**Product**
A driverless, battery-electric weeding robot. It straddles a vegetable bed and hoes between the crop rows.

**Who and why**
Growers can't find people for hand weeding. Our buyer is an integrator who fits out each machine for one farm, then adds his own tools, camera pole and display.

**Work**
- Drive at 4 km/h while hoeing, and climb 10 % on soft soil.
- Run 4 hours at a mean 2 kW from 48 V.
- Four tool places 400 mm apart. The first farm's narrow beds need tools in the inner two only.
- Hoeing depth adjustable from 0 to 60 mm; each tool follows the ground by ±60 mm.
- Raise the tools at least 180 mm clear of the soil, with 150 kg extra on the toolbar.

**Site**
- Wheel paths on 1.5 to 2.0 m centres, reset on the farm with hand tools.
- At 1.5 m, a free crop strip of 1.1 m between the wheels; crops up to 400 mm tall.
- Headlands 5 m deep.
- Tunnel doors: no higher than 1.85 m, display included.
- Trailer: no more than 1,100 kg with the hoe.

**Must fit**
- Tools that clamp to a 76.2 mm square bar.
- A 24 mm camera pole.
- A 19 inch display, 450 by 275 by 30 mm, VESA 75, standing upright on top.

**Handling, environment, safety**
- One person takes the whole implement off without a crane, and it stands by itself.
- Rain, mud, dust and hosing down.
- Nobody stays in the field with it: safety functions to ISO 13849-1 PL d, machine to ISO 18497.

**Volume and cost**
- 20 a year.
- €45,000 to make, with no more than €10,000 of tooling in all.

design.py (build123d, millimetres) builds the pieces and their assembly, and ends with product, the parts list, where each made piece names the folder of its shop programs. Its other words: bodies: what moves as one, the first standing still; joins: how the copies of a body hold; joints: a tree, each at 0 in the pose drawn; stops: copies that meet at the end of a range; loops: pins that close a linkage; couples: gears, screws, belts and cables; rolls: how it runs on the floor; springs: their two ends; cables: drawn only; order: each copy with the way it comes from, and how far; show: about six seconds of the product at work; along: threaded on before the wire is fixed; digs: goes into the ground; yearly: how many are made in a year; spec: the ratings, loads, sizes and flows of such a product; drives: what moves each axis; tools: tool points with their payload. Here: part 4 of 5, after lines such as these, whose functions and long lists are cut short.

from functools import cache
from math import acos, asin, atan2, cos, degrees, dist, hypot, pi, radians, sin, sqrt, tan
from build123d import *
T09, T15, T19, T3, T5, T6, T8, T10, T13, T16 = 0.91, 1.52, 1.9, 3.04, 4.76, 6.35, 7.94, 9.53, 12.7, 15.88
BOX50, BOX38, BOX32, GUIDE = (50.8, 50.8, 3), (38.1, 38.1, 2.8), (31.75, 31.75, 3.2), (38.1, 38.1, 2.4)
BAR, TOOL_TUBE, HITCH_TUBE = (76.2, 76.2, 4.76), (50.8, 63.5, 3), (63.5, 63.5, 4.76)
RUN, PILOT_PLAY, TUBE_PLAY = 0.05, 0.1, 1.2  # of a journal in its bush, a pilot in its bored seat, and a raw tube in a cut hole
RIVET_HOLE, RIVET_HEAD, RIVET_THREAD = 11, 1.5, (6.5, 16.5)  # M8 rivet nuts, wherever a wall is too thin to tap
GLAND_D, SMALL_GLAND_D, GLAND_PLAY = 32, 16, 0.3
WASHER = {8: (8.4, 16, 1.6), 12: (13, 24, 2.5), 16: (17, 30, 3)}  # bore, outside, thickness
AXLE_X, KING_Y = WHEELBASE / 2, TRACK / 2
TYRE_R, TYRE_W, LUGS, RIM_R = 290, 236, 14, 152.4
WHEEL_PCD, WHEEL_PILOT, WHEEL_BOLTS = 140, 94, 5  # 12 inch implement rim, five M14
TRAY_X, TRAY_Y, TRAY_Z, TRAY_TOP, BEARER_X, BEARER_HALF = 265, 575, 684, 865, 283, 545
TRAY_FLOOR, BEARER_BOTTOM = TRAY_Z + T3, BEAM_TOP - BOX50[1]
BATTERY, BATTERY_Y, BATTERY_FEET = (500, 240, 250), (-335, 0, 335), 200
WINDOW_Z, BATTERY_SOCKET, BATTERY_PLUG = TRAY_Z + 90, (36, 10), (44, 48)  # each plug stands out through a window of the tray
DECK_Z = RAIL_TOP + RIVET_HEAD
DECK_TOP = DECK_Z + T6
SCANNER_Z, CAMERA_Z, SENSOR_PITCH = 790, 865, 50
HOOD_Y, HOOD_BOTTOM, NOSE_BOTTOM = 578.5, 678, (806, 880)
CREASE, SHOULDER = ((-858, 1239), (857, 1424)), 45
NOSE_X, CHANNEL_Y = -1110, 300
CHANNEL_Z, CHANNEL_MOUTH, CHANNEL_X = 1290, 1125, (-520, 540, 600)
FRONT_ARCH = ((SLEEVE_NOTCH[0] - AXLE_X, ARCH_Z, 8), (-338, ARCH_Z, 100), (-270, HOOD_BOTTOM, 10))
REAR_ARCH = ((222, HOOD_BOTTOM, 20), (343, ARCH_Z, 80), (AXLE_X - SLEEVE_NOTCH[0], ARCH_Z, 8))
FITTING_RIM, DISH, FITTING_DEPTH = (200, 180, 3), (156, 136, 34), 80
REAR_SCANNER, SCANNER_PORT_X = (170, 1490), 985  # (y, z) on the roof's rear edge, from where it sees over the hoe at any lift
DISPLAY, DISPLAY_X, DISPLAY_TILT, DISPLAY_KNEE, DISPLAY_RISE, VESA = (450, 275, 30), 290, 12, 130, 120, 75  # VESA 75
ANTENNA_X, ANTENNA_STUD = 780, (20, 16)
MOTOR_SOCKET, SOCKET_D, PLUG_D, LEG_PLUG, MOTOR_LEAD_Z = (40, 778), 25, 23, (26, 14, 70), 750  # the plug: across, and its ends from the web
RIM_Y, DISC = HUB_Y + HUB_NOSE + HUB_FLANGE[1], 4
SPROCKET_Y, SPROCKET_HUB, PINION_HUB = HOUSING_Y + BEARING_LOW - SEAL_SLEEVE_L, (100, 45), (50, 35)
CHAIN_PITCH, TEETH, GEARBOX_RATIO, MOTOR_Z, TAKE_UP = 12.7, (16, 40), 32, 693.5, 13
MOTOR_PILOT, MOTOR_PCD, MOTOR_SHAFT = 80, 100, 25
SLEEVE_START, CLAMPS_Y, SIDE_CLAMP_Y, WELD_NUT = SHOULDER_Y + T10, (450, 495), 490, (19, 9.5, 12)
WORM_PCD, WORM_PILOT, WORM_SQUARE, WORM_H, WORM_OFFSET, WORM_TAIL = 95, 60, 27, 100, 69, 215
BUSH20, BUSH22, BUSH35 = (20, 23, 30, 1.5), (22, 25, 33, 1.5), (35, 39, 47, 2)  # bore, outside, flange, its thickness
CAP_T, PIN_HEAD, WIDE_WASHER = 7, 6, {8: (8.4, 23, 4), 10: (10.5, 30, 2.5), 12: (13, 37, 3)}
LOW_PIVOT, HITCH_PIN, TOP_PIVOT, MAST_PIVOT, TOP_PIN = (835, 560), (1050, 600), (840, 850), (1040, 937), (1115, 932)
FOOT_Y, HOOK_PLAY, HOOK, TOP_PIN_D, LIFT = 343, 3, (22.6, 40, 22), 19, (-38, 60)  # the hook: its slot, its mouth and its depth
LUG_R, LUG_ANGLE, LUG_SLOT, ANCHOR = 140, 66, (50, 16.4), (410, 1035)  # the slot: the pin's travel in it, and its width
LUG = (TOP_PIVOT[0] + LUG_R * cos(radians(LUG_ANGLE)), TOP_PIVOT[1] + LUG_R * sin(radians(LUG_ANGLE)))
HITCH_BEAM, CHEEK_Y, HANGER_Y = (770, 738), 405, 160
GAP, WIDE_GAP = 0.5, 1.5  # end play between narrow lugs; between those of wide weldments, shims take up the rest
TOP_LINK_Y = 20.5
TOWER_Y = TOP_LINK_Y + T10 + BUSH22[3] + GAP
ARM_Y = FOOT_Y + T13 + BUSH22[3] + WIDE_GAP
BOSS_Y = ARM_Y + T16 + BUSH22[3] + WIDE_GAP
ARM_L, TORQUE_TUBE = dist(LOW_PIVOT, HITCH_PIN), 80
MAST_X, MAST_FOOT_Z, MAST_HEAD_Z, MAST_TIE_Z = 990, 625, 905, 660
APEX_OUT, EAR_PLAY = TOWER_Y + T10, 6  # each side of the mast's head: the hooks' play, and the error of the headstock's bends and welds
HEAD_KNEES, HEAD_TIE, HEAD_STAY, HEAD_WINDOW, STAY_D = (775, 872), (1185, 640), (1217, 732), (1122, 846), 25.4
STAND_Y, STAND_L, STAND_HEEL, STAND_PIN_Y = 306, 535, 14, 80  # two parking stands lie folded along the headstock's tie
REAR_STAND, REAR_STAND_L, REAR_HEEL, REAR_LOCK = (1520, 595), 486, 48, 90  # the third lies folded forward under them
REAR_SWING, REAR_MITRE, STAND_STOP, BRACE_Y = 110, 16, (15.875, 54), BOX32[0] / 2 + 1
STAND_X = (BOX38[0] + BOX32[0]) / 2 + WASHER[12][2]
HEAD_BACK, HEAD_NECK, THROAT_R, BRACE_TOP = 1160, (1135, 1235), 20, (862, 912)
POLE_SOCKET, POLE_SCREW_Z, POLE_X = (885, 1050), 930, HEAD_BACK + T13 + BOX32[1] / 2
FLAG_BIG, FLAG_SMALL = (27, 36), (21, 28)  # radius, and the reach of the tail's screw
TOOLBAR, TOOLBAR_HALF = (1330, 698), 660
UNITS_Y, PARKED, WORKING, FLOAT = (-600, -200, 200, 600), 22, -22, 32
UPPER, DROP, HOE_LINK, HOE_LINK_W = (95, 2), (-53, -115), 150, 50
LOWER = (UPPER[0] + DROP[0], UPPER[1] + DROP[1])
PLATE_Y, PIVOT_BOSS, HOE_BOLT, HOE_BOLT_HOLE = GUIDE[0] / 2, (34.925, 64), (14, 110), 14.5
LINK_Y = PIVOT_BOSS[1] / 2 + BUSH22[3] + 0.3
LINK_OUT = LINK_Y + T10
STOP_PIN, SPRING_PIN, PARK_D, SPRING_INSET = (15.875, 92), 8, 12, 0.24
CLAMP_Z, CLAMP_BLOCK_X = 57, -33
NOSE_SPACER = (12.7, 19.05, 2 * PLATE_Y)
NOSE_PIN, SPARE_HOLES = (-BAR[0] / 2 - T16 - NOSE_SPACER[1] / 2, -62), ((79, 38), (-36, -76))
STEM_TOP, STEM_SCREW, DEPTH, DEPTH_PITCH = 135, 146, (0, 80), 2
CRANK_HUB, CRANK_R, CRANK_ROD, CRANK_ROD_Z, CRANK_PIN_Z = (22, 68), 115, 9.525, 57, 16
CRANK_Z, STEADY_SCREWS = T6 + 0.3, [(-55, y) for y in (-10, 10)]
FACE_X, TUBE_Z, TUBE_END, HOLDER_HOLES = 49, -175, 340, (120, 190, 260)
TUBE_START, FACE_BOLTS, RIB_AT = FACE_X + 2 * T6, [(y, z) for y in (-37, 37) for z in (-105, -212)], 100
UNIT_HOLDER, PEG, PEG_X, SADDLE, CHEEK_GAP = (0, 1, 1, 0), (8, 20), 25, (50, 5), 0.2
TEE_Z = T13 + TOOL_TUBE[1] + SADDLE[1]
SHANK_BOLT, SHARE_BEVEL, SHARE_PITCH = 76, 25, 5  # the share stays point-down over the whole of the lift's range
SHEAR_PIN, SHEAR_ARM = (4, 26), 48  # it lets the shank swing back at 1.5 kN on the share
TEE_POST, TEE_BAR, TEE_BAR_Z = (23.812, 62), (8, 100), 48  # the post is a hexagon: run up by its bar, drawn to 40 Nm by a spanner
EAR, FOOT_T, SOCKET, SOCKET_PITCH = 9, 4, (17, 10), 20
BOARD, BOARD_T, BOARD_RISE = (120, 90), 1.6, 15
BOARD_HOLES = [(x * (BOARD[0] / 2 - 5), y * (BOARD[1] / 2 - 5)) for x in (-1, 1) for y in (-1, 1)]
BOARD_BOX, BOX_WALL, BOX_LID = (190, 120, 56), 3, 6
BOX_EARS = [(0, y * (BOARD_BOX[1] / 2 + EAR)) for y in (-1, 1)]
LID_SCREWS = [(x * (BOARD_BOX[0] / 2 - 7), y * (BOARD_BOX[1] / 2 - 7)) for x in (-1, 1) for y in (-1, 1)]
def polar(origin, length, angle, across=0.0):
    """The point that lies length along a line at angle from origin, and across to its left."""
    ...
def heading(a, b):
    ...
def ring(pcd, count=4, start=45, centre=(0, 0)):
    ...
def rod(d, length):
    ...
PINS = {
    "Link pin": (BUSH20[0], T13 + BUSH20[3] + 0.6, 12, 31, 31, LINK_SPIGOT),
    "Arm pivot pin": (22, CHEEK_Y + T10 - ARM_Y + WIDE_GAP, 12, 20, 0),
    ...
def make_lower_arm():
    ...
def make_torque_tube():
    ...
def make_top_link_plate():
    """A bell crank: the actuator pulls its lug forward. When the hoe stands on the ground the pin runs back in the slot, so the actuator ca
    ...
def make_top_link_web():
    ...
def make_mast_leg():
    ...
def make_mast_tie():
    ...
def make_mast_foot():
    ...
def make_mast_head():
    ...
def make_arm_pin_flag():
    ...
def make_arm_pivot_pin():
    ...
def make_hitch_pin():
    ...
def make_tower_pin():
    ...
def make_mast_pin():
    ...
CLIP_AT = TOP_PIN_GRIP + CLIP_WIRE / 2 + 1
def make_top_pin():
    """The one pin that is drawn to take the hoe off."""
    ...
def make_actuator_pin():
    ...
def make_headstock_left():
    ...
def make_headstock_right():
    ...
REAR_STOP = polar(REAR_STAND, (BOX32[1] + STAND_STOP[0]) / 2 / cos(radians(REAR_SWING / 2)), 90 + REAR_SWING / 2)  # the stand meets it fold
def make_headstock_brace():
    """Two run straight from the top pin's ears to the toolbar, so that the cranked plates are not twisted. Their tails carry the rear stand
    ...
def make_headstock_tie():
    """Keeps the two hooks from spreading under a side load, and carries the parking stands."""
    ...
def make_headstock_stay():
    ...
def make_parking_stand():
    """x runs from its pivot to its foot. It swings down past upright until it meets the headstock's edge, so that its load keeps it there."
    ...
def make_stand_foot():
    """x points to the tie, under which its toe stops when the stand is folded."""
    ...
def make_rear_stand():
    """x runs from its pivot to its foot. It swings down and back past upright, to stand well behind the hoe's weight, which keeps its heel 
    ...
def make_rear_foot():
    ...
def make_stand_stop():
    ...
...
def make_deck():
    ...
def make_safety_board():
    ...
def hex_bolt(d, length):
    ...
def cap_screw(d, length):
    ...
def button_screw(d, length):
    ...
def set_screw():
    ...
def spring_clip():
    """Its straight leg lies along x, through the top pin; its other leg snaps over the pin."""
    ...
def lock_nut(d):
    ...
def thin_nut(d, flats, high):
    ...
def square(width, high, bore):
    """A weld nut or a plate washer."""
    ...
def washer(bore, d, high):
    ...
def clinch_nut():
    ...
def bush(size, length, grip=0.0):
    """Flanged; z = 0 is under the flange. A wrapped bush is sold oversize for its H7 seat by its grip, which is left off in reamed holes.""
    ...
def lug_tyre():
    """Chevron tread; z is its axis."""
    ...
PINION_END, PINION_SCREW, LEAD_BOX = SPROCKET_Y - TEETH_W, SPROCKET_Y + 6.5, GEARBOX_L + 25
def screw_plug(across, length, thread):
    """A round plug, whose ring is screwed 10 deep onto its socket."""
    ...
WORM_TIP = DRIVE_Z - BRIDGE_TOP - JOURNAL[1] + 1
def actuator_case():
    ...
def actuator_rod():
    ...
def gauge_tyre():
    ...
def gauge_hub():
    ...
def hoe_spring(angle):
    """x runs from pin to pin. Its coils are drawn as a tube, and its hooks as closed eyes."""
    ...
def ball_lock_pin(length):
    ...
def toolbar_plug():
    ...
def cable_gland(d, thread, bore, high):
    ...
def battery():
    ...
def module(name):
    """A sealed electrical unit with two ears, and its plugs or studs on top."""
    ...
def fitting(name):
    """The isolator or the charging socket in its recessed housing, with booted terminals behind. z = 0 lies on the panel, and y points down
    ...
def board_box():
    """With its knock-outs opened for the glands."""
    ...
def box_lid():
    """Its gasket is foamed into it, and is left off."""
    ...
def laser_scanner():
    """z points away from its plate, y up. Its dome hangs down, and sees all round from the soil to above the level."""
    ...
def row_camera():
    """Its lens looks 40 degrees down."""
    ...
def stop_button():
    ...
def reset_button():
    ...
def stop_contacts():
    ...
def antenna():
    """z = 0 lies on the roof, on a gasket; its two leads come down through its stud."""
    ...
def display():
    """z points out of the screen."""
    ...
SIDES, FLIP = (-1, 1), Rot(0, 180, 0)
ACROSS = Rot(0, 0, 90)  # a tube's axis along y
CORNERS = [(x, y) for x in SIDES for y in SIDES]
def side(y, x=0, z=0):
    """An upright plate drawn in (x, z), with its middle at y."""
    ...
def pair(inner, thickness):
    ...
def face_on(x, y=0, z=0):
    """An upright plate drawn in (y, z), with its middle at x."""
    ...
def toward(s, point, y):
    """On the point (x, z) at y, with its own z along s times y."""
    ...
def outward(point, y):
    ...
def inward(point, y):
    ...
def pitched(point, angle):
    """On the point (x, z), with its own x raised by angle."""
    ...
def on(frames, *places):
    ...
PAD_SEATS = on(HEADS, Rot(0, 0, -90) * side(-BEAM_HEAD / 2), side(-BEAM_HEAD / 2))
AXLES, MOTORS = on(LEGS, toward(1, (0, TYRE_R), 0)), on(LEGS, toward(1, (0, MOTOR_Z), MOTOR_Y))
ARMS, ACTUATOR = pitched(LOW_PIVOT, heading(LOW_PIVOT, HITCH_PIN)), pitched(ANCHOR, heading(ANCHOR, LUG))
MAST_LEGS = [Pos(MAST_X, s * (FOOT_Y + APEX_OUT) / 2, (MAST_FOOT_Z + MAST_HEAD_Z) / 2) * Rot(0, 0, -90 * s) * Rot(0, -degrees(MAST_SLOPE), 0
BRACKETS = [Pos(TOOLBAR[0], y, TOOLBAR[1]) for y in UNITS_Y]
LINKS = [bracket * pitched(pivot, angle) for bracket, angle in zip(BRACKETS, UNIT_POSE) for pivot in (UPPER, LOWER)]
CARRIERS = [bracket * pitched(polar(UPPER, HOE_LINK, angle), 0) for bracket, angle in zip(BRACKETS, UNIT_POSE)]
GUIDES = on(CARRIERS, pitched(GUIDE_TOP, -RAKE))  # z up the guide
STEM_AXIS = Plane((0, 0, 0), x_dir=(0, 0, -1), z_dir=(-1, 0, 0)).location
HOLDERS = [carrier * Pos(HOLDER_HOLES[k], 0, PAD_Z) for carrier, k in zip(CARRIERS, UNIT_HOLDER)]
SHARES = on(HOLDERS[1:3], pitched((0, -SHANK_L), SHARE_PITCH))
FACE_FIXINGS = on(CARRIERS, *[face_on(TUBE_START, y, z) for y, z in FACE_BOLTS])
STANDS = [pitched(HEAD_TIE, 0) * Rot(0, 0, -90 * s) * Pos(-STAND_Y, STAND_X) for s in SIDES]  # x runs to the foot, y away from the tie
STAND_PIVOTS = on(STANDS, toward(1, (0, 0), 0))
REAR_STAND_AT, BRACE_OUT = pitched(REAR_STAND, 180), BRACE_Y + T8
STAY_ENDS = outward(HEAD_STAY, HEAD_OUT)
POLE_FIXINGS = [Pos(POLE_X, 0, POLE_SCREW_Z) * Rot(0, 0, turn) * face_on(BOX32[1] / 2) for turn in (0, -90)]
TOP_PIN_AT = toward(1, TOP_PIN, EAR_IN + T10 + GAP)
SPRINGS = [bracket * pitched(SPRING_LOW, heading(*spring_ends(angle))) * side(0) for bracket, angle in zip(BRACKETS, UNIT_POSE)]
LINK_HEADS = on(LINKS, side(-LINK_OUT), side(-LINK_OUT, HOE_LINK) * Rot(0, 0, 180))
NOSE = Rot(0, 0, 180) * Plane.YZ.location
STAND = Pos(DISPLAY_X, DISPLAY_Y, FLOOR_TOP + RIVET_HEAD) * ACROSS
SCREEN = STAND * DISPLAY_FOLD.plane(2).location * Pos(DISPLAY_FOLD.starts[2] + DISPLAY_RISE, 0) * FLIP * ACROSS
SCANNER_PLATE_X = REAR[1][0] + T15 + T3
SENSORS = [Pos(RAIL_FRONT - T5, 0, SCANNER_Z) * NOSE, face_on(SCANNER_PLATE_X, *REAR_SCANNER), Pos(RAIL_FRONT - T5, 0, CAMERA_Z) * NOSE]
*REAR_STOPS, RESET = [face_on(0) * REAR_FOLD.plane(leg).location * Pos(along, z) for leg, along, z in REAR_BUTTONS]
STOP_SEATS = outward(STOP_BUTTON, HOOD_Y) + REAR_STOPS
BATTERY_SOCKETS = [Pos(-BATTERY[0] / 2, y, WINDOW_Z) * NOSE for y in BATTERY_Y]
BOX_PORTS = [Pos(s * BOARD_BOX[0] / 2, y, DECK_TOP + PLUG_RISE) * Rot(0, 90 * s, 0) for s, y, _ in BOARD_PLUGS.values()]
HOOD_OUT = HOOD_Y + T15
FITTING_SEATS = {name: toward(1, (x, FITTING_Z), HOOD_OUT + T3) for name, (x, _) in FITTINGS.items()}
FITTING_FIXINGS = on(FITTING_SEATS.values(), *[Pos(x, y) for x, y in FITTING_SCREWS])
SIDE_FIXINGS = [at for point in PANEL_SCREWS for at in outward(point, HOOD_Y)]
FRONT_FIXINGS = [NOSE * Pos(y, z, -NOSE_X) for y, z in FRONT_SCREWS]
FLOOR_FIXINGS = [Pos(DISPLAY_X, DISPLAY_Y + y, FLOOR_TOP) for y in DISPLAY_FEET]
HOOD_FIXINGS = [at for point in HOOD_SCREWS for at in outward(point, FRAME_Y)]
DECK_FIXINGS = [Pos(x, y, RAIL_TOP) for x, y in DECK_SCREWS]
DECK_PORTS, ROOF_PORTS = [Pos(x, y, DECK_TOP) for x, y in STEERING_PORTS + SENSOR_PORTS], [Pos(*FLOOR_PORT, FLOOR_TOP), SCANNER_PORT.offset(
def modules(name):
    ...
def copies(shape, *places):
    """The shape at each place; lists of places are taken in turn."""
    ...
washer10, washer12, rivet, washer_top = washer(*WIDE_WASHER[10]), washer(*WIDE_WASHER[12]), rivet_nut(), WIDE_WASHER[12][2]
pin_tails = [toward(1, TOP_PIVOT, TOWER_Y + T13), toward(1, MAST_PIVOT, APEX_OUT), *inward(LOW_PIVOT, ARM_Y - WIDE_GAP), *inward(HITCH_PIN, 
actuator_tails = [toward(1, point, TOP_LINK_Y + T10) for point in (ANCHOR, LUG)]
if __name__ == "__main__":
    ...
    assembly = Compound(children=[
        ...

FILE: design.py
        *copies(lug_tyre(), [toward(1, (x * AXLE_X, TYRE_R), y * KING_Y) for x, y in CORNERS]),  # Tyre
        *copies(hex_bolt(14, 20), on(AXLES, *[Pos(x, y, RIM_Y + DISC) for x, y in ring(WHEEL_PCD, WHEEL_BOLTS, 0)])),  # Wheel bolt
        *copies(make_lower_arm(), on([ARMS], *pair(ARM_Y, T16))),  # Lower arm
        *copies(make_torque_tube(), ARMS * Pos(TORQUE_TUBE, 0, 0) * ACROSS),  # Torque tube
        *copies(bush(BUSH22, 13.5), outward(LOW_PIVOT, ARM_Y + T16), inward(HITCH_PIN, ARM_Y)),  # Arm bush
        *copies(washer(22, 32, WIDE_GAP - GAP), inward(LOW_PIVOT, BOSS_Y), outward(HITCH_PIN, FOOT_Y + T13)),  # Arm shim
        *copies(make_top_link_plate(), pair(TOP_LINK_Y, T10)),  # Top link plate
        *copies(make_top_link_web(), pitched(TOP_PIVOT, heading(TOP_PIVOT, MAST_PIVOT)) * Pos(dist(TOP_PIVOT, MAST_PIVOT) / 2, 0)),  # Top link web
        *copies(bush(BUSH22, 8.5), outward(TOP_PIVOT, TOP_LINK_Y + T10), outward(MAST_PIVOT, TOP_LINK_Y + T10)),  # Top link bush
        *copies(make_mast_leg(), MAST_LEGS),  # Mast leg
        *copies(make_mast_tie(), Pos(MAST_X, 0, MAST_TIE_Z) * ACROSS),  # Mast tie
        *copies(make_mast_foot(), pair(FOOT_Y, T13)),  # Mast foot
        *copies(make_mast_head(), pair(TOWER_Y, T10)),  # Mast head
        *copies(make_arm_pivot_pin(), outward(LOW_PIVOT, CHEEK_Y + T10)),  # Arm pivot pin
        *copies(make_arm_pin_flag(), [side(s * (CHEEK_Y + T10 + T6 / 2), *LOW_PIVOT) * ACROSS for s in SIDES]),  # Arm pin flag
        *copies(button_screw(6, 16), outward((LOW_PIVOT[0], LOW_PIVOT[1] + FLAG_BIG[1]), CHEEK_Y + T10 + T6)),  # Arm flag screw
        *copies(make_hitch_pin(), outward(HITCH_PIN, ARM_Y + T16 + WIDE_GAP)),  # Hitch pin
        *copies(set_screw(), [face_on(HITCH_PIN[0] + (PINS["Hitch pin"][0] - RUN) / 2 + 12, s * (FOOT_Y + T13 / 2), HITCH_PIN[1]) for s in SIDES]),  # Hitch set screw
        *copies(make_tower_pin(), toward(-1, TOP_PIVOT, -TOWER_Y - T13 - GAP)),  # Tower pin
        *copies(make_mast_pin(), toward(-1, MAST_PIVOT, -APEX_OUT - GAP)),  # Mast pin
        *copies(make_top_pin(), TOP_PIN_AT),  # Top pin
        *copies(spring_clip(), TOP_PIN_AT * Pos(0, 0, -CLIP_AT) * Rot(0, 0, 180)),  # Top pin clip
        *copies(washer12, pin_tails),  # Hitch washer
        *copies(lock_nut(12), on(pin_tails, Pos(0, 0, washer_top))),  # Hitch nut
        *copies(actuator_case(), ACTUATOR),  # Lift actuator
        *copies(actuator_rod(), ACTUATOR),  # Actuator rod
        *copies(make_actuator_pin(), [toward(-1, point, -TOP_LINK_Y - T10 - GAP) for point in (ANCHOR, LUG)]),  # Actuator pin
        *copies(washer10, actuator_tails),  # Actuator washer
        *copies(lock_nut(10), on(actuator_tails, Pos(0, 0, WIDE_WASHER[10][2]))),  # Actuator nut
        *copies(make_toolbar(), pitched(TOOLBAR, 0) * ACROSS),  # Toolbar
        *copies(toolbar_plug(), outward(TOOLBAR, TOOLBAR_HALF)),  # Toolbar plug
        *copies(make_headstock_left(), Plane.ZX.location),  # Headstock left
        *copies(make_headstock_right(), Plane.ZX.location),  # Headstock right
        *copies(make_headstock_brace(), pair(BRACE_Y, T8)),  # Headstock brace
        *copies(make_headstock_tie(), pitched(HEAD_TIE, 0) * ACROSS),  # Headstock tie
        *copies(make_headstock_stay(), side(0, *HEAD_STAY)),  # Headstock stay
        *copies(washer(*WASHER[12]), STAY_ENDS),  # Stay washer
        *copies(hex_bolt(12, 30), on(STAY_ENDS, Pos(0, 0, WASHER[12][2]))),  # Stay bolt
        *copies(make_parking_stand(), STANDS),  # Parking stand
        *copies(make_stand_foot(), on(STANDS, Rot(0, 0, 180) * face_on(-STAND_L - T5 / 2))),  # Stand foot
        *copies(hex_bolt(12, 90), on(STAND_PIVOTS, Pos(0, 0, BOX32[0] / 2))),  # Stand pivot
        *copies(washer(*WASHER[12]), on(STAND_PIVOTS, Pos(0, 0, -BOX32[0] / 2) * FLIP)),  # Stand washer
        *copies(lock_nut(12), on(STAND_PIVOTS, Pos(0, 0, -STAND_X - BOX38[0] / 2) * FLIP)),  # Stand nut
        *copies(ball_lock_pin(118), STAND_PIVOTS[1] * Pos(STAND_Y - STAND_PIN_Y, 0, BOX32[0] / 2 + 0.3)),  # Stand pin
        *copies(make_rear_stand(), REAR_STAND_AT),  # Rear stand
        *copies(make_rear_foot(), REAR_STAND_AT * pitched((REAR_STAND_L, 0), -REAR_MITRE) * face_on(T5 / 2)),  # Rear foot
        *copies(make_stand_stop(), side(0, *REAR_STOP)),  # Stand stop
        *copies(hex_bolt(12, 70), side(-BRACE_OUT, *REAR_STAND)),  # Rear stand pivot
        *copies(lock_nut(12), toward(1, REAR_STAND, BRACE_OUT)),  # Rear stand nut
        *copies(ball_lock_pin(58), toward(1, polar(REAR_STAND, REAR_LOCK, 180), BRACE_OUT + 0.3)),  # Rear stand pin
        *copies(make_socket_plate(), face_on(HEAD_BACK + T13 / 2)),  # Socket plate
        *copies(make_pole_socket(), Plane((POLE_X, 0, 0), x_dir=(0, 0, 1), z_dir=(1, 0, 0)).location),  # Pole socket
        *copies(square(14, 6.5, 8), POLE_FIXINGS),  # Pole nut
        *copies(hex_bolt(8, 16), on(POLE_FIXINGS, Pos(0, 0, 6.5))),  # Pole screw
        *copies(make_bracket_plate(), on(BRACKETS, *pair(PLATE_Y, T6))),  # Bracket plate
        *copies(make_clamp_block(), on(BRACKETS, face_on(CLAMP_BLOCK_X + T16 / 2, 0, CLAMP_Z))),  # Clamp block
        *copies(make_clamp_strap(), on(BRACKETS, face_on(-BAR[0] / 2 - T16 / 2))),  # Clamp strap
        *copies(hex_bolt(12, 40), on(BRACKETS, Pos(-BAR[0] / 2 - T16, 0, CLAMP_Z) * Rot(0, -90, 0))),  # Clamp bolt
        *copies(make_stop_pin(), on(BRACKETS, *[side(0, *point) for point in STOPS])),  # Stop pin
        *copies(hex_bolt(12, 70), on(BRACKETS, side(-PLATE_Y - T6, *NOSE_PIN))),  # Nose bolt
        *copies(washer(*NOSE_SPACER), on(BRACKETS, side(PLATE_Y, *NOSE_PIN))),  # Nose spacer
        *copies(lock_nut(12), on(BRACKETS, toward(1, NOSE_PIN, PLATE_Y + T6))),  # Nose nut
        *copies(rod(SPRING_PIN, 50), on(BRACKETS, side(0, *SPRING_LOW)), on(CARRIERS, side(0, *SPRING_HIGH))),  # Spring pin
        *copies(make_pivot_boss(), on(BRACKETS, side(0, *UPPER), side(0, *LOWER)), on(CARRIERS, side(0), side(0, *DROP))),  # Pivot boss
        *copies(bush(BUSH22, 13.5), on(BRACKETS, *outward(UPPER, PIVOT_BOSS[1] / 2), *outward(LOWER, PIVOT_BOSS[1] / 2)), on(CARRIERS, *outward((0, 0), PIVOT_BOSS[1] / 2), *outward(DROP, PIVOT_BOSS[1] / 2))),  # Hoe bush
        *copies(make_flag_link(), on(LINKS, side(-LINK_Y - T10 / 2))),  # Flag link
        *copies(make_nut_link(), on(LINKS, side(LINK_Y + T10 / 2))),  # Nut link
        *copies(make_hoe_pin(), on(LINKS, side(0), side(0, HOE_LINK))),  # Hoe pin
        *copies(hex_bolt(*HOE_BOLT), LINK_HEADS),  # Hoe bolt
        *copies(make_hoe_pin_flag(), on(LINK_HEADS, Pos(0, 0, T6 / 2))),  # Hoe pin flag
        *copies(button_screw(6, 12), on(LINK_HEADS, Pos(FLAG_SMALL[1], 0, T6))),  # Flag screw
        *copies(lock_nut(HOE_BOLT[0]), on(LINKS, *[toward(1, (x, 0), LINK_OUT) for x in (0, HOE_LINK)])),  # Hoe nut
        *copies(hoe_spring(PARKED), SPRINGS[::3]),  # Stretched hoe spring
        *copies(hoe_spring(WORKING), SPRINGS[1:3]),  # Hoe spring
        *copies(ball_lock_pin(98), [bracket * at for bracket, at in zip(BRACKETS[::3], outward(PARK, LINK_OUT + 0.3))]),  # Parking pin
        *copies(make_carrier_plate(), on(CARRIERS, *pair(PLATE_Y, T6))),  # Carrier plate
        *copies(make_depth_guide(), on(GUIDES, STEM_AXIS)),  # Depth guide
        *copies(make_guide_cap(), on(GUIDES, Pos(0, 0, T6 / 2))),  # Guide cap
        *copies(make_carrier_face(), on(CARRIERS, face_on(FACE_X + T6 / 2), face_on(TUBE_START - T6 / 2))),  # Carrier face
        *copies(hex_bolt(8, 25), FACE_FIXINGS),  # Face bolt
        *copies(lock_nut(8), on(FACE_FIXINGS, Pos(0, 0, -2 * T6) * FLIP)),  # Face nut
        *copies(make_carrier_rib(), on(GUIDES, *[Pos(0, s * (PLATE_Y + T6), -RIB_AT) * Rot(90 - 90 * s, 0, 0) for s in SIDES])),  # Carrier rib
        *copies(make_tool_tube(), on(CARRIERS, Pos(0, 0, TUBE_Z))),  # Tool tube
        *copies(make_tube_gusset(), on(CARRIERS, *[Pos(TUBE_START, s * TOOL_TUBE[0] / 2, TUBE_Z - 20) * Rot(90 - 90 * s, 0, 0) for s in SIDES])),  # Tube gusset
        *copies(make_crank_steady(), on(GUIDES, Pos(0, 0, T6))),  # Crank steady
        *copies(button_screw(6, 10), on(GUIDES, *[Pos(x, y, T6 + T3) for x, y in STEADY_SCREWS])),  # Steady screw
        *copies(make_depth_screw(), GUIDES),  # Depth screw
        *copies(make_crank_hub(), on(GUIDES, Pos(0, 0, CRANK_Z))),  # Crank hub
        *copies(make_crank_handle(), on(GUIDES, Pos(0, 0, CRANK_Z + CRANK_ROD_Z))),  # Crank handle
        *copies(rod(4, CRANK_HUB[0]), on(GUIDES, side(0, 0, CRANK_Z + CRANK_PIN_Z))),  # Crank pin
        *copies(make_gauge_stem(), on(GUIDES, STEM_AXIS)),  # Gauge stem
        *copies(make_stem_nut(), on(GUIDES, Pos(0, 0, -STEM_SCREW))),  # Stem nut
        *copies(cap_screw(6, 6), on(GUIDES, STEM_AXIS * Pos(STEM_SCREW, 0, BOX32[1] / 2))),  # Stem stop
        *copies(make_gauge_arm(), on(GUIDES, Plane((0, 0, -STEM_END), x_dir=(0, 1, 0), z_dir=(0, 0, -1)).location)),  # Gauge arm
        *copies(make_gauge_axle(), on(GUIDES, side(-GAUGE_ARM_Y, 0, -GAUGE_AT))),  # Gauge axle
        *copies(lock_nut(12), on(GUIDES, toward(1, (0, -GAUGE_AT), GAUGE_ARM_Y + T8))),  # Gauge nut
        *copies(gauge_hub(), on(GUIDES, side(0, 0, -GAUGE_AT))),  # Gauge hub
        *copies(gauge_tyre(), on(GUIDES, side(0, 0, -GAUGE_AT))),  # Gauge tyre
        *copies(make_holder_pad(), on(HOLDERS, Pos(0, 0, T13 / 2))),  # Holder pad
        *copies(rod(*PEG), on(HOLDERS, Pos(PEG_X, 0, PEG[1] / 2))),  # Holder peg
        *copies(square(*SADDLE, 14), on(HOLDERS, Pos(0, 0, TEE_Z - SADDLE[1]))),  # Saddle washer
        *copies(make_holder_cheek(), on(on(HOLDERS, Pos(0, 0, -SHANK_BOLT)), *pair(T13 / 2 + CHEEK_GAP, T6))),  # Holder cheek
        *copies(make_tee_screw(), on(HOLDERS, Pos(0, 0, TEE_Z) * ACROSS)),  # Tee screw
        *copies(rod(*TEE_BAR), on(HOLDERS, Pos(0, 0, TEE_Z + TEE_BAR_Z) * Rot(0, 90, 0))),  # Tee bar
        *copies(hex_bolt(16, 50), on(HOLDERS[1:3], side(-T13 / 2 - CHEEK_GAP - T6, 0, -SHANK_BOLT))),  # Shank bolt
        *copies(lock_nut(16), on(HOLDERS[1:3], toward(1, (0, -SHANK_BOLT), T13 / 2 + CHEEK_GAP + T6))),  # Shank nut
        *copies(make_shank(), on(HOLDERS[1:3], side(0))),  # Shank
        *copies(rod(*SHEAR_PIN), on(HOLDERS[1:3], side(0, 0, SHEAR_ARM - SHANK_BOLT))),  # Shear pin
        *copies(make_share(), SHARES),  # Share
        *copies(make_side_skin(), pair(HOOD_Y, T15)),  # Side skin
        *copies(arch_trim(FRONT_ARCH), pair(HOOD_Y, T15)),  # Front arch trim
        *copies(arch_trim(REAR_ARCH), pair(HOOD_Y, T15)),  # Rear arch trim
        *copies(make_shoulder(), shoulder_plane(-1).offset(T15 / 2).location, shoulder_plane(1).offset(T15 / 2).location * Rot(180, 0, 0)),  # Shoulder
        *copies(make_roof(), Pos()),  # Roof
        *copies(make_rear_wall(), Plane.YZ.location),  # Rear wall
        *copies(make_scanner_plate(), face_on(SCANNER_PLATE_X - T3 / 2, REAR_SCANNER[0])),  # Scanner plate
        *copies(opening_trim(), Plane.YZ.location),  # Opening trim
        *copies(make_nose(), NOSE),  # Nose
        *copies(make_channel_wall(), pair(CHANNEL_Y - T15, T15)),  # Channel wall
        *copies(make_channel_floor(), Pos()),  # Channel floor
        *copies(make_floor_stiffener(), Pos(DISPLAY_X, 0, CHANNEL_Z - BOX32[1] / 2) * ACROSS),  # Floor stiffener
        *copies(make_eye_plate(), [toward(-s, (CREASE[0][0], EYE_MIDDLE), s * (HOOD_Y - T15 - 0.1)) * Pos(T15 * tan(radians(NOSE_TURN / 2)) + 0.05, 0, 0) for s in SIDES]),  # Eye plate
        *copies(make_side_panel(), side(-HOOD_OUT - T3 / 2)),  # Side panel
        *copies(make_service_panel(), side(HOOD_OUT + T3 / 2)),  # Service panel
        *copies(make_front_panel(), face_on(NOSE_X - T15 - T3 / 2)),  # Front panel
        *copies(clinch_nut(), on(SIDE_FIXINGS + FRONT_FIXINGS, FLIP), on(FITTING_FIXINGS, Pos(0, 0, -T3) * FLIP)),  # Clinch nut
        *copies(button_screw(6, 12), on(SIDE_FIXINGS + FRONT_FIXINGS, Pos(0, 0, T15 + T3)), on(FITTING_FIXINGS, Pos(0, 0, FITTING_RIM[2]))),  # Panel screw
        *copies(washer(*WASHER[8]), on(HOOD_FIXINGS, Pos(0, 0, RIVET_HEAD + T15))),  # Hood washer
        *copies(button_screw(8, 20), on(HOOD_FIXINGS, Pos(0, 0, RIVET_HEAD + T15 + WASHER[8][2]))),  # Hood screw
        *copies(stop_button(), on(STOP_SEATS, Pos(0, 0, T15))),  # Stop button
        *copies(stop_contacts(), STOP_SEATS),  # Stop contacts
        *copies(reset_button(), RESET * Pos(0, 0, T15)),  # Reset button
        *copies(stop_contacts(), RESET),  # Reset contacts
        *copies(make_display_stand(), STAND),  # Display stand
        *copies(hex_bolt(8, 25), on(FLOOR_FIXINGS, Pos(0, 0, RIVET_HEAD + T6))),  # Stand bolt
        *copies(display(), SCREEN),  # Display
        *copies(cap_screw(4, 12), [SCREEN * Pos(x, y, -T6) * FLIP for x, y in ring(VESA * sqrt(2))]),  # Display screw
        *copies(antenna(), ANTENNA_SEAT.offset(T15).location),  # Antenna
        *copies(thin_nut(ANTENNA_STUD[0], 24, 5), ANTENNA_SEAT.location * FLIP),  # Antenna nut
        *copies(laser_scanner(), SENSORS[:2]),  # Laser scanner
        *copies(row_camera(), SENSORS[2]),  # Row camera
        *copies(cap_screw(6, 12), [sensor * Pos(s * SENSOR_PITCH / 2, 0, -t) * FLIP for sensor, t in zip(SENSORS, (T5, T3, T5)) for s in SIDES]),  # Sensor screw
        *copies(battery(), [Pos(0, y, TRAY_FLOOR) for y in BATTERY_Y]),  # Battery
        *copies(hex_bolt(8, 16), [Pos(s * BATTERY_FEET, y, TRAY_Z) * FLIP for y in BATTERY_Y for s in SIDES]),  # Battery bolt
        *copies(screw_plug(*BATTERY_PLUG, BATTERY_SOCKET[0]), BATTERY_SOCKETS),  # Battery plug
        *copies(make_deck(), Pos(0, 0, DECK_Z + T6 / 2)),  # Deck
        *copies(cable_gland(SMALL_GLAND_D, 12, 10, 22), DECK_PORTS, BOX_PORTS, ROOF_PORTS),  # Small gland
        *copies(thin_nut(SMALL_GLAND_D, 22, 5), on(DECK_PORTS, Pos(0, 0, -T6) * FLIP), on(BOX_PORTS, Pos(0, 0, -BOX_WALL) * FLIP), on(ROOF_PORTS, Pos(0, 0, -T15) * FLIP)),  # Gland nut
        *copies(cap_screw(8, 25), on(DECK_FIXINGS, Pos(0, 0, RIVET_HEAD + T6))),  # Deck screw
        *copies(module("Traction drive"), modules("Traction drive")),  # Traction drive
        *copies(module("Steering drive"), modules("Steering drive")),  # Steering drive
        *copies(module("Lift driver"), modules("Lift driver")),  # Lift driver
        *copies(module("Main fuse"), modules("Main fuse")),  # Main fuse
        *copies(module("Charge fuse"), modules("Charge fuse")),  # Charge fuse
        *copies(module("Contactor"), modules("Contactor")),  # Contactor
        *copies(module("Distributor"), modules("Distributor")),  # Distributor

        *copies(fitting("Isolator"), FITTING_SEATS["Isolator"]),  # Isolator
        *copies(fitting("Charging socket"), FITTING_SEATS["Charging socket"]),  # Charging socket
        *copies(module("Control fuse"), modules("Control fuse")),  # Control fuse
        *copies(module("Converter"), modules("Converter")),  # Converter
        *copies(module("Safety controller"), modules("Safety controller")),  # Safety controller
        *copies(module("Vehicle controller"), modules("Vehicle controller")),  # Vehicle controller
        *copies(module("Receiver"), modules("Receiver")),  # Receiver
        *copies(module("Vision computer"), modules("Vision computer")),  # Vision computer
        *copies(cap_screw(5, 10), [Pos(x, y, DECK_TOP + FOOT_T) for x, y in module_screws()]),  # Module screw
        *copies(board_box(), Pos(0, 0, DECK_TOP)),  # Board box
        *copies(cap_screw(5, 10), [Pos(x, y, DECK_TOP + FOOT_T) for x, y in BOX_EARS]),  # Box screw
        *copies(make_safety_board(), Pos(0, 0, DECK_TOP + BOARD_RISE)),  # Safety board
        *copies(button_screw(3, 6), [Pos(x, y, DECK_TOP + BOARD_RISE + BOARD_T) for x, y in BOARD_HOLES]),  # Board screw
        *copies(box_lid(), Pos(0, 0, DECK_TOP + BOARD_BOX[2])),  # Box lid
        *copies(cap_screw(4, 16), [Pos(x, y, DECK_TOP + BOARD_BOX[2] + BOX_LID) for x, y in LID_SCREWS]),  # Lid screw
    ])


# ================================================================ the product
S235, S355, DC01, C45, ALLOY, ALUMINIUM = "mild steel S235", "structural steel S355", "steel DC01", "steel C45", "alloy steel 42CrMo4", "aluminium 5052-H32"
BLUE, BLACK, ZINC = "#1c7fd2 paint", "black paint", "zinc steel"
MADE = {
    (S355, BLACK): """Cross beam, Frame rail, Frame tie, Battery bearer, Tray hanger, Cable bracket, Side rail, Side post, Front hoop, Hood tab, Outrigger, Hoop post, Hoop top,
        Sensor plate, Hitch tower, Hitch hanger, Hitch beam, Actuator lug, Track sleeve, Track plate, Sleeve end, Slide rib, Cable eye, Drive post, Drive plate,
        Lock pin, Bearing housing, Steering crank, Drag link, Leg top, Leg foot, Leg bridge, Leg gusset, Beam head, Rail saddle, Screw bracket, Sleeve collar,
        Leg doubler, Leg rib""",
    (S235, BLACK): "Battery tray, Leg channel, Cable arm",
    (DC01, BLACK): "Leg cover, Motor guard",
    (S355, BLUE): """Hitch cheek, Cheek boss, Lower arm, Torque tube, Top link plate, Top link web, Mast leg, Mast tie, Mast foot, Mast head, Toolbar, Headstock tie, Socket plate,
        Pole socket, Bracket plate, Clamp block, Tube gusset, Stop pin, Pivot boss, Flag link, Nut link, Carrier plate, Depth guide, Guide cap, Carrier face,
        Tool tube, Holder pad, Holder cheek, Floor stiffener, Carrier rib, Headstock stay, Parking stand, Stand foot, Headstock brace, Rear stand, Rear foot, Stand stop""",
    (S235, BLUE): "Headstock left, Headstock right, Scanner plate",
    (DC01, BLUE): "Side skin, Shoulder, Roof, Rear wall, Nose, Channel wall, Channel floor",
    (S355, ZINC): "Kingpin cap, Wheel hub, Arm pivot pin, Arm pin flag, Hoe pin flag, Crank hub, Gauge stem, Stem nut, Tee screw",
    (S235, ZINC): "Motor plate, Crank handle, Crank steady, Gauge arm",
    (C45, ZINC): "Link pin, Hitch pin, Tower pin, Mast pin, Top pin, Actuator pin, Depth screw, Gauge axle, Hoe pin, Crank journal",
    (ALLOY, "blackened steel"): "Kingpin, Wheel axle, Cone spacer, Seal sleeve",
    ("wear steel 450 HB", BLACK): "Shank, Share",
    ("wear steel 450 HB", BLUE): "Clamp strap",
    ("phosphor bronze", "bronze"): "Wear pad",
    ("stainless steel 304", "stainless steel"): "Pad shim",
    (ALUMINIUM, BLACK): "Side panel, Service panel, Front panel, Eye plate",
    (ALUMINIUM, "aluminium"): "Deck, Display stand",
    ("FR4", "green"): "Safety board",  # lacquered against damp after its test
}
# Every nut that could shake loose has a nylon insert or is a jam nut; screws in tapped holes go in with medium threadlocker, which is no piece
STANDARD = {
    "ISO4017 M8x16": "Battery bolt, Pole screw", "ISO4017 M8x25": "Steering gearbox screw, Wheel gearbox screw, Stand bolt, Face bolt", "ISO4017 M8x35": "Tray bolt", "ISO4017 M8x45": "Draw screw",
    "ISO4017 M10x25": "Housing bolt, Kingpin bolt", "ISO4017 M10x30": "Axle housing bolt, Crank bolt", "ISO4017 M12x30": "Stay bolt", "ISO4017 M12x35": "Track clamp",
    "ISO4017 M12x40": "Clamp bolt", "ISO4017 M12x70": "Nose bolt, Rear stand pivot", "ISO4017 M12x90": "Stand pivot", "ISO4017 M14x20": "Wheel bolt", "ISO4017 M16x50": "Shank bolt",
    "ISO4017 M14x110": "Hoe bolt", "ISO7040 M14": "Hoe nut", "ISO10642 M4x16": "Pad screw",
    "ISO4762 M4x12": "Display screw", "ISO4762 M4x16": "Lid screw", "ISO4762 M5x10": "Module screw, Box screw", "ISO4762 M6x6": "Stem stop",
    "ISO4762 M6x12": "Sensor screw", "ISO4762 M8x25": "Deck screw", "ISO4026 M6x12": "Sprocket set screw, Hitch set screw", "ISO7380 M3x6": "Board screw",
    "ISO7380 M6x10": "Cover screw, Guard screw, Steady screw, Clip screw", "ISO7380 M6x12": "Flag screw, Panel screw", "ISO7380 M6x16": "Arm flag screw", "ISO7380 M8x20": "Hood screw",
    "ISO7040 M8": "Face nut", "ISO7040 M10": "Actuator nut", "ISO7040 M12": "Link nut, Hitch nut, Gauge nut, Nose nut, Stand nut, Rear stand nut", "ISO7040 M16": "Shank nut, Thrust nut",
    "ISO4032 M16": "Drive nut", "ISO4035 M12": "Jam nut", "ISO4035 M16": "Drive lock nut", "CLINCH M6": "Clinch nut", "ROD M16x585": "Track screw",
    "ISO7089 M8": "Hood washer, Gearbox washer", "ISO7089 M12": "Link washer, Stay washer, Stand washer", "ISO7089 M16": "Thrust washer",
}
PITCH = {3: 0.5, 4: 0.7, 6: 1, 8: 1.25, 10: 1.5, 12: 1.75, 16: 2, 20: 1.5, 22: 1.5, 23: 1, 25: 1.5, 30: 1.5, 32: 1.5, 36: 2}
WHEEL_DRIVE = "planetary gearbox 32:1 with brushless motor 48 V 800 W 3000 rpm, 24 V spring brake 5 Nm and sine-cosine safety encoder PL d"
STEERING_DRIVE = "helical worm gearbox 600:1 with brushless motor 48 V 250 W 2500 rpm and two-channel absolute safety encoder PL d, self-locking"
LIFT_DRIVE = "electric linear actuator 48 V 600 W 10 kN 22 mm/s, stroke 215, self-locking, with potentiometer and end switches"
WHEEL, GAUGE, STOP = "wheel 23 x 9.5-12 with lug tyre", "gauge wheel 280 x 100 with ball bearings", "emergency stop button 22 mm, two break contacts 24 V 3 A"
RESET_BUTTON, TRIM = "push button 22 mm, IP67, one make contact 24 V 3 A", "rubber edge trim 11 x 4.5 for 1.5 sheet, cut to length"
TAPER, SPRING = "taper roller bearing 32008 40x68x19", "tension spring 3.2 x 24, free length 140, 3.8 N/mm, initial tension 60 N"


def listed(text):
    return [name.strip() for name in text.split(",")]


def thread(d, start, end, male=False, pitch=None):
    return {"male": male, "d": d, "pitch": pitch or PITCH[d], "from": list(start), "to": list(end)}


def tapped(d, depth, points):
    return [thread(d, (x, y, 0), (x, y, depth)) for x, y in points]


def bought(name, material, finish, grams=None, threads=None):
    return {"bought": name, "material": material, "finish": finish, **({"grams": grams} if grams else {}), **({"threads": threads} if threads else {})}


SENSOR_THREADS = tapped(6, 12, [(s * SENSOR_PITCH / 2, 0) for s in SIDES])
pieces = {name: {"folder": name.lower().replace(" ", "_"), "material": material, "finish": finish} for (material, finish), names in MADE.items() for name in listed(names)}
pieces |= {name: {"bought": size} for size, names in STANDARD.items() for name in listed(names)}
pieces["Cover screw"]["finish"] = pieces["Guard screw"]["finish"] = "blackened steel"
for name in listed("Hood screw, Panel screw, Flag screw, Arm flag screw, Steady screw, Stem stop"):
    pieces[name]["finish"] = ZINC
pieces["Depth screw"]["threads"] = [thread(16, (0, 0, -SCREW_THREAD[0]), (0, 0, -SCREW_THREAD[1]), True)]
pieces["Stem nut"]["threads"] = [thread(16, (0, 0, -T16 / 2), (0, 0, T16 / 2))]
pieces["Tee screw"]["threads"] = [thread(12, (0, 0, 30 - TEE_Z), (0, 0, 0.5 - TEE_Z), True)]
pieces["Holder pad"]["threads"] = [thread(12, (0, 0, -T13 / 2), (0, 0, T13 / 2))]
pieces |= {
    "Bearing cup": bought(TAPER, "steel", "steel", 90),
    "Bearing cone": bought(TAPER, "steel", "steel", 180),
    "Shaft seal": bought("radial shaft seal 55x68x8", "rubber NBR", "black rubber", 14),
    "Bearing nut": bought("self-locking nyloc nut DIN 985 M30x1.5", "steel", ZINC, 210, tapped(30, 21, [(0, 0)])),
    "Axle key": bought("parallel key DIN 6885 A 12x8x36", "steel", "steel"),
    "Steering gearbox": bought(STEERING_DRIVE, "aluminium", "black paint", 6800, tapped(8, 14, ring(WORM_PCD))),
    "Steering motor": bought(STEERING_DRIVE, "aluminium", "black paint", 1900),
    "Steering encoder": bought(STEERING_DRIVE, "aluminium", "aluminium", 200),
    "Steering output": bought(STEERING_DRIVE, "steel", "steel", 2300, [thread(10, (0, 0, WORM_TIP), (0, 0, WORM_TIP + 26))]),
    "Crank bush": bought("PTFE-lined flanged bush 35x39x16", "bronze", "bronze"),
    "Tray washer": bought("thick washer for slots DIN 6340 8.4x23x4", "steel", ZINC),
    "Tray shim": bought("pack of slotted shims 35x30x3 for M8", "stainless steel", "stainless steel"),
    "Actuator washer": bought("wide washer ISO 7093 10.5x30x2.5", "steel", ZINC),
    "Bearing shim": bought("pack of shim washers DIN 988 40x50x0.5", "steel", "steel"),
    "Hitch washer": bought("wide washer ISO 7093 13x37x3", "steel", ZINC),
    "Arm shim": bought("shim washer DIN 988 22x32x1", "steel", "steel"),
    "Nose spacer": bought("round spacer 12.7x19.05x38.1", "steel", ZINC),
    "Saddle washer": bought("square plate washer M12, 50x50x5", "steel", ZINC),
    "Track stop": bought("low head cap screw DIN 7984 M12x20", "steel", ZINC, None, [thread(12, (0, 0, 0), (0, 0, -20), True)]),
    "Clamp nut": bought("square weld nut DIN 928 M12", "steel", BLACK, None, tapped(12, WELD_NUT[1], [(0, 0)])),
    "Rivet nut": bought("blind rivet nut M8, flat head, grip 3 to 5.5", "steel", ZINC, None, [thread(8, *[(0, 0, -z) for z in RIVET_THREAD])]),
    "Pole nut": bought("square weld nut DIN 928 M8", "steel", BLUE, None, tapped(8, 6.5, [(0, 0)])),
    "Holder peg": bought("grooved pin ISO 8740 8x20", "steel", ZINC),
    "Small gland": bought("cable gland M16x1.5 for 5 to 10 mm cable, long thread", "PA6", "black plastic", 8, [thread(SMALL_GLAND_D, (0, 0, 0), (0, 0, -12), True, 1.5)]),
    "Gland nut": bought("lock nut M16x1.5 for a cable gland", "PA6", "black plastic", 2, [thread(SMALL_GLAND_D, (0, 0, 0), (0, 0, 5), False, 1.5)]),
    "Link bush": bought("PTFE-lined flanged bush 20x23x11.5", "bronze", "bronze"),
    "Hoe bush": bought("PTFE-lined flanged bush 22x25x15", "bronze", "bronze"),
    "Arm bush": bought("PTFE-lined flanged bush 22x25x15", "bronze", "bronze"),
    "Top link bush": bought("PTFE-lined flanged bush 22x25x10", "bronze", "bronze"),
    "Cable gland": bought("split cable gland M32x1.5 for 14 mm cable with its plug on", "PA6", "black plastic", 30, [thread(GLAND_D, (0, 0, 0), (0, 0, -14), True)]),
    "Cable clip": bought("rubber-lined P-clip DIN 3016 for 14 mm cable, 15 wide", "steel", "blackened steel", 12),
    "Large gland nut": bought("lock nut M32x1.5 for a cable gland", "PA6", "black plastic", None, tapped(GLAND_D, 7, [(0, 0)])),
    "Motor socket": bought("hybrid panel socket M23 48 V 30 A, IP67, rear mounting", "brass", "nickel", 90,
                           [thread(SOCKET_D, (0, 0, 0), (0, 0, LEG_PLUG[1] - 1), True), thread(PLUG_D, (0, 0, LEG_PLUG[1] - 1), (0, 0, LEG_PLUG[1] + 10), True)]),
    "Socket nut": bought("lock nut M25x1.5", "brass", "nickel", None, tapped(SOCKET_D, 5, [(0, 0)])),
    "Leg plug": bought("hybrid cable plug M23 48 V 30 A, IP67", "brass", "nickel", 110, tapped(PLUG_D, 10, [(0, 0)])),
    "Wheel gearbox": bought(WHEEL_DRIVE, "steel", "grey paint", 4200, tapped(8, 16, ring(MOTOR_PCD, start=0))),
    "Gearbox output": bought(WHEEL_DRIVE, "steel", "steel", 1400),
    "Wheel motor": bought(WHEEL_DRIVE, "aluminium", "grey paint", 3000),
    "Wheel rotor": bought(WHEEL_DRIVE, "steel", "steel", 1400),
    "Wheel brake": bought(WHEEL_DRIVE, "steel", ZINC, 1000),
    "Wheel encoder": bought(WHEEL_DRIVE, "PA6", "black plastic", 90),
    "Small sprocket": bought("sprocket 08B-2, 16 teeth, bore 25 with keyway", "steel", "blackened steel", None, [thread(6, (0, MOTOR_SHAFT / 2, PINION_SCREW), (0, PINION_HUB[0] / 2, PINION_SCREW))]),
    "Large sprocket": bought("sprocket 08B-2, 40 teeth, bore 40 with keyway", "steel", "blackened steel"),
    "Chain": bought("self-lubricating roller chain 08B-2, 92 links", "steel", "blackened steel", 1580),
    "Rim": bought(WHEEL, "steel", "dark grey paint", 6000),
    "Tyre": bought(WHEEL, "rubber NR", "#38383a rubber", 9500),
    "Lift actuator": bought(LIFT_DRIVE, "aluminium", "aluminium", 4600),
    "Actuator rod": bought(LIFT_DRIVE, "stainless steel", "chrome", 1300),
    "Toolbar plug": bought("ribbed plug for 3 inch square tube", "LDPE", "black plastic"),
    "Hoe spring": bought(SPRING, "spring steel", "blackened steel", 140),
    "Stretched hoe spring": bought(SPRING, "spring steel", "blackened steel", 140),  # the same spring, at its length in a parked unit
    "Parking pin": bought("ball lock pin 12 x 90", "stainless steel", "stainless steel"),
    "Stand pin": bought("ball lock pin 12 x 110", "stainless steel", "stainless steel"),
    "Rear stand pin": bought("ball lock pin 12 x 50", "stainless steel", "stainless steel"),
    "Top pin clip": {**bought("spring cotter clip DIN 11024, 4 mm wire", "spring steel", ZINC), "flexible": True},
    "Shear pin": bought("spring pin ISO 8752 4x26", "spring steel", "blackened steel"),
    "Front arch trim": bought(TRIM + " 410", "rubber EPDM", "black rubber"),
    "Rear arch trim": bought(TRIM + " 440", "rubber EPDM", "black rubber"),
    "Opening trim": bought(TRIM + " 2050", "rubber EPDM", "black rubber"),
    "Crank pin": bought("spring pin ISO 8752 4x22", "spring steel", "blackened steel"),
    "Spring pin": bought("grooved pin ISO 8740 8x50", "steel", ZINC),
    "Tee bar": bought("grooved pin ISO 8742 8x100", "steel", ZINC),
    "Gauge hub": bought(GAUGE, "steel", BLUE, 1200),
    "Gauge tyre": bought(GAUGE, "rubber NR", "black rubber", 1700),
    "Stop button": bought(STOP, "PA6", "#d8261c plastic", 40, [thread(22, (0, 0, 0), (0, 0, -16), True)]),
    "Stop contacts": bought(STOP, "PA6", "black plastic", 50, [thread(22, (0, 0, 0), (0, 0, -18))]),
    "Reset button": bought(RESET_BUTTON, "PA6", "#1c4fd2 plastic", 20, [thread(22, (0, 0, 0), (0, 0, -16), True)]),
    "Reset contacts": bought(RESET_BUTTON, "PA6", "black plastic", 40, [thread(22, (0, 0, 0), (0, 0, -18))]),
    "Display": bought("display 19 inch 24 V 25 W, VESA 75", "ABS", "dark grey plastic", 2600, tapped(4, 9, ring(VESA * sqrt(2)))),
    "Antenna": bought("combined RTK satellite and radio antenna, IP67, with M20 stud", "ASA", "white plastic", 400, [thread(ANTENNA_STUD[0], (0, 0, 0), (0, 0, -ANTENNA_STUD[1]), True)]),
    "Antenna nut": bought("lock nut M20x1.5", "brass", "nickel", None, tapped(ANTENNA_STUD[0], 5, [(0, 0)])),
    "Laser scanner": bought("3D safety laser scanner 24 V 22 W, 360 x 65 degrees, outdoor, with switched fields", "aluminium", "black paint", 700, SENSOR_THREADS),
    "Row camera": bought("row camera 24 V 4 W, Ethernet", "aluminium", "black paint", 450, SENSOR_THREADS),
    "Battery": bought("lithium iron phosphate battery 48 V 66 Ah, sealed IP67, with protection, fuse and thermistor", "steel", "dark grey paint", 38000, tapped(8, 16, [(s * BATTERY_FEET, 0) for s in SIDES])
                      + [thread(BATTERY_SOCKET[0], *[(-BATTERY[0] / 2 - out, 0, WINDOW_Z - TRAY_FLOOR) for out in (0, BATTERY_SOCKET[1])], True)]),
    "Battery plug": bought("two-pole battery plug 48 V 100 A, touch-proof, screw-locked", "PA6-GF30 V0", "orange plastic", 160, tapped(BATTERY_SOCKET[0], 10, [(0, 0)])),
    "Traction drive": bought("brushless motor controller 48 V 50 A, CAN, with passive encoder feed-through", "aluminium", "aluminium", 900),
    "Steering drive": bought("twin brushless motor controller 48 V 2 x 15 A, CAN, with passive encoder feed-through", "aluminium", "aluminium", 450),
    "Lift driver": bought("DC motor controller 48 V 20 A, CAN", "aluminium", "aluminium", 220),
    "Main fuse": bought("fuse 150 A 58 V in its holder", "PA6-GF30 V0", "black plastic", 130),
    "Charge fuse": bought("fuse 80 A 58 V in its holder", "PA6-GF30 V0", "black plastic", 130),
    "Control fuse": bought("fuse 10 A 58 V in its holder", "PA6-GF30 V0", "black plastic", 40),
    "Contactor": bought("contactor 48 V 200 A with precharge and mirror contact, coil 24 V 2 W", "PA6-GF30 V0", "black plastic", 430),
    "Distributor": bought("fused distributor 48 V, eight ways, with minus bar", "PA6-GF30 V0", "black plastic", 700),
    "Isolator": bought("battery isolator switch 48 V 275 A, lockable, IP66, in a recessed housing", "PA6-GF30 V0", "dark grey plastic", 620),
    "Charging socket": bought("charging socket 48 V 80 A, keyed, with spring lid and pilot contact, in a recessed housing", "PA6-GF30 V0", "dark grey plastic", 520),
    "Converter": bought("isolated converter 48 V to 24 V 300 W, fused outputs", "aluminium", "black paint", 800),
    "Safety controller": bought("safety controller PL d 24 V 10 W, IP67, with test pulses, monitored reset, contactor feedback and safe speed, direction and angle of eight encoders",
                                "aluminium", "yellow paint", 850),
    "Board box": bought("enclosure IP66 190 x 120 x 62 with feet and board bosses", "PC V0", "grey plastic", None,
                        [thread(3, (x, y, BOARD_RISE - 8), (x, y, BOARD_RISE)) for x, y in BOARD_HOLES] + [thread(4, (x, y, BOARD_BOX[2] - 14), (x, y, BOARD_BOX[2])) for x, y in LID_SCREWS]),
    "Box lid": bought("lid with gasket for the enclosure", "PC V0", "grey plastic"),
    "Vehicle controller": bought("vehicle controller 24 V 8 W, CAN, with radio link", "aluminium", "black paint", 700),
    "Receiver": bought("RTK receiver with inertial unit 24 V 4 W", "aluminium", "aluminium", 300),
    "Vision computer": bought("fanless vision computer 24 V 40 W", "aluminium", "black paint", 1700),
}

# How many copies a corner, a link or a hoe unit has; the kingpins' and brackets' come first (0 to 3), then the axles' and carriers' (4 to 7)
PER = {"Slide rib": 2, "Track clamp": 2, "Jam nut": 2, "Lock pin": 2, "Shaft seal": 2, "Kingpin bolt": 4, "Axle housing bolt": 4, "Thrust washer": 2, "Thrust nut": 2,
       "Housing bolt": 4, "Bearing cup": 2, "Bearing cone": 2, "Steering gearbox screw": 4, "Link bush": 2, "Link pin": 2, "Link washer": 2, "Link nut": 2,
       "Leg gusset": 2, "Cover screw": 4, "Guard screw": 2, "Wheel gearbox screw": 4, "Gearbox washer": 4, "Axle key": 2, "Wheel bolt": WHEEL_BOLTS, "Bracket plate": 2, "Stop pin": 2,
       "Pivot boss": 2, "Hoe bush": 4, "Hoe pin": 2, "Hoe pin flag": 2, "Flag screw": 2, "Hoe nut": 2, "Carrier plate": 2, "Holder cheek": 2, "Tube gusset": 2, "Steady screw": 2,
       "Sensor screw": 2, "Carrier face": 2, "Face bolt": 4, "Face nut": 4, "Carrier rib": 2, "Cone spacer": 2, "Cable clip": 2, "Clip screw": 2, "Hoe bolt": 2, "Pad screw": 2}


def own(i, names):
    return [f"{name}-{i * PER.get(name, 1) + k + 1}" for name in listed(names) for k in range(PER.get(name, 1))]


def first(count, names):
    return [f"{name}-{k + 1}" for name in listed(names) for k in range(count)]


def join(kind, these, those):
    joins.extend([a, b, kind] for a in these for b in those)


def join_each(kind, these, those):
    joins.extend([a, b, kind] for a, b in zip(these, those))


def put(names, way=None, travel=60):
    names = [names] if isinstance(names, str) else names
    return {"put": names, **({"from": [round(v, 4) for v in way], "travel": travel} if way else {})}


def group(name, *steps):
    order.append({"group": name, "steps": list(steps)})
    return "@" + name


def xyz(place, point=(0, 0, 0)):
    return [round(v, 3) for v in (place * Pos(*point)).position]


def normal(place, sign=1):
    return tuple(sign * Plane(place).z_dir)


def hinge(name, base, body, at, axis=(0, 1, 0), **more):
    joints.append({"name": name, "type": "hinge", "on": base, "moves": body, "at": list(at), "axis": list(axis), **more})


def xz(point, y=0):
    return [point[0], y, point[1]]


UP, DOWN, FRONT, BACK, LEFT, RIGHT = (0, 0, 1), (0, 0, -1), (-1, 0, 0), (1, 0, 0), (0, -1, 0), (0, 1, 0)
bodies, joins, joints, stops, loops, couples, drives, springs, order, main = {"frame": ["Cross beam-1"]}, [], [], [], [], [], [], [], [], []

# ---- Frame, MAG welded
join("weld", first(2, "Frame rail"), first(2, "Cross beam, Frame tie, Battery bearer") + ["Front hoop-1"])
join("weld", ["Battery tray-1"], first(2, "Side rail"))
join_each("weld", [beam for beam in first(2, "Cross beam") for _ in SIDES] * 3, first(4, "Beam head, Rail saddle, Screw bracket"))
join_each("weld", first(2, "Frame rail") * 3, first(4, "Rail saddle") + first(2, "Hitch hanger"))
join_each("weld", [bearer for bearer in first(2, "Battery bearer") for _ in SIDES] * 2, first(4, "Tray hanger, Cable bracket"))
rivets = first(22, "Rivet nut")
join_each("crimp", first(2, "Hood tab, Side post, Hoop post, Hoop post, Frame rail, Frame rail") + ["Battery tray-1"] * 8 + ["Floor stiffener-1"] * 2, rivets)
join("weld", ["Front hoop-1"], first(2, "Hood tab"))
join("weld", ["Hoop top-1"], first(2, "Hoop post"))
join("weld", ["Frame tie-1"], ["Sensor plate-1"])
join("weld", ["Frame tie-2"], first(2, "Actuator lug"))
join("weld", ["Cross beam-2", "Hitch beam-1"], first(2, "Hitch tower, Hitch hanger"))
join("weld", ["Hitch beam-1"], first(2, "Hitch cheek"))
join_each("weld", first(2, "Side rail, Frame rail, Outrigger, Hitch cheek"), first(2, "Side post, Outrigger, Hoop post, Cheek boss"))
main += [
    put(first(2, "Cross beam")), put(first(4, "Rail saddle")[::2], LEFT, 530), put(first(4, "Rail saddle")[1::2], RIGHT, 530), put(["Beam head-2", "Beam head-3"], LEFT),
    put(["Beam head-1", "Beam head-4"], RIGHT), put(first(4, "Screw bracket")[:2], BACK), put(first(4, "Screw bracket")[2:], FRONT),
    put(first(2, "Frame rail"), UP, 90), put(first(2, "Frame tie"), UP, 90), put(first(2, "Battery bearer"), DOWN),
    put(first(4, "Tray hanger"), DOWN), put(first(4, "Cable bracket"), UP), put("Front hoop-1", UP), put("Hood tab-1", LEFT), put("Hood tab-2", RIGHT),
    put(first(2, "Outrigger"), UP, 90), put("Hoop post-1", LEFT), put("Hoop post-2", RIGHT), put("Hoop top-1", UP),
    put("Sensor plate-1", FRONT), put(first(2, "Actuator lug"), BACK),
    put(first(2, "Hitch tower, Hitch hanger"), (0.7071, 0, -0.7071), 120), put("Hitch beam-1", DOWN, 90), put("Hitch cheek-1", LEFT), put("Hitch cheek-2", RIGHT), put(first(2, "Cheek boss"), DOWN, 90),
    put(rivets[0:1] + rivets[4:8:2], LEFT, 25), put(rivets[1:2] + rivets[5:8:2], RIGHT, 25), put(rivets[8:12], UP, 25), put(first(8, "Cable gland")[4:], UP, 25),
    put(first(8, "Large gland nut")[4:], DOWN, 20),
]
for k, seat in enumerate(PAD_SEATS):
    main += [put(own(k, name), normal(seat), 20) for name in ("Pad shim", "Wear pad", "Pad screw")]


def housing(i, name, axis):
    """Two greased bearings and two seals, pressed into a housing whose flange faces against axis."""
    back, (cup, far_cup), (cone, far_cone), (seal, far_seal) = [-v for v in axis], own(i, "Bearing cup"), own(i, "Bearing cone"), own(i, "Shaft seal")
    spacer, far_spacer = own(i, "Cone spacer")
    join("press", own(i, "Bearing housing"), own(i, "Bearing cup, Shaft seal"))
    return group(name, put(own(i, "Bearing housing")), put([cup, cone], back, 35), put(spacer, axis, 70), put(own(i, "Bearing shim"), axis, 70), put(far_spacer, axis, 70),
                 put([far_cup, far_cone], axis, 35), put(seal, back, 15), put(far_seal, axis, 15))


# ---- The four corners
WHEEL_SPEED = 3000 * 6 / (GEARBOX_RATIO * TEETH[1] / TEETH[0])  # degrees a second
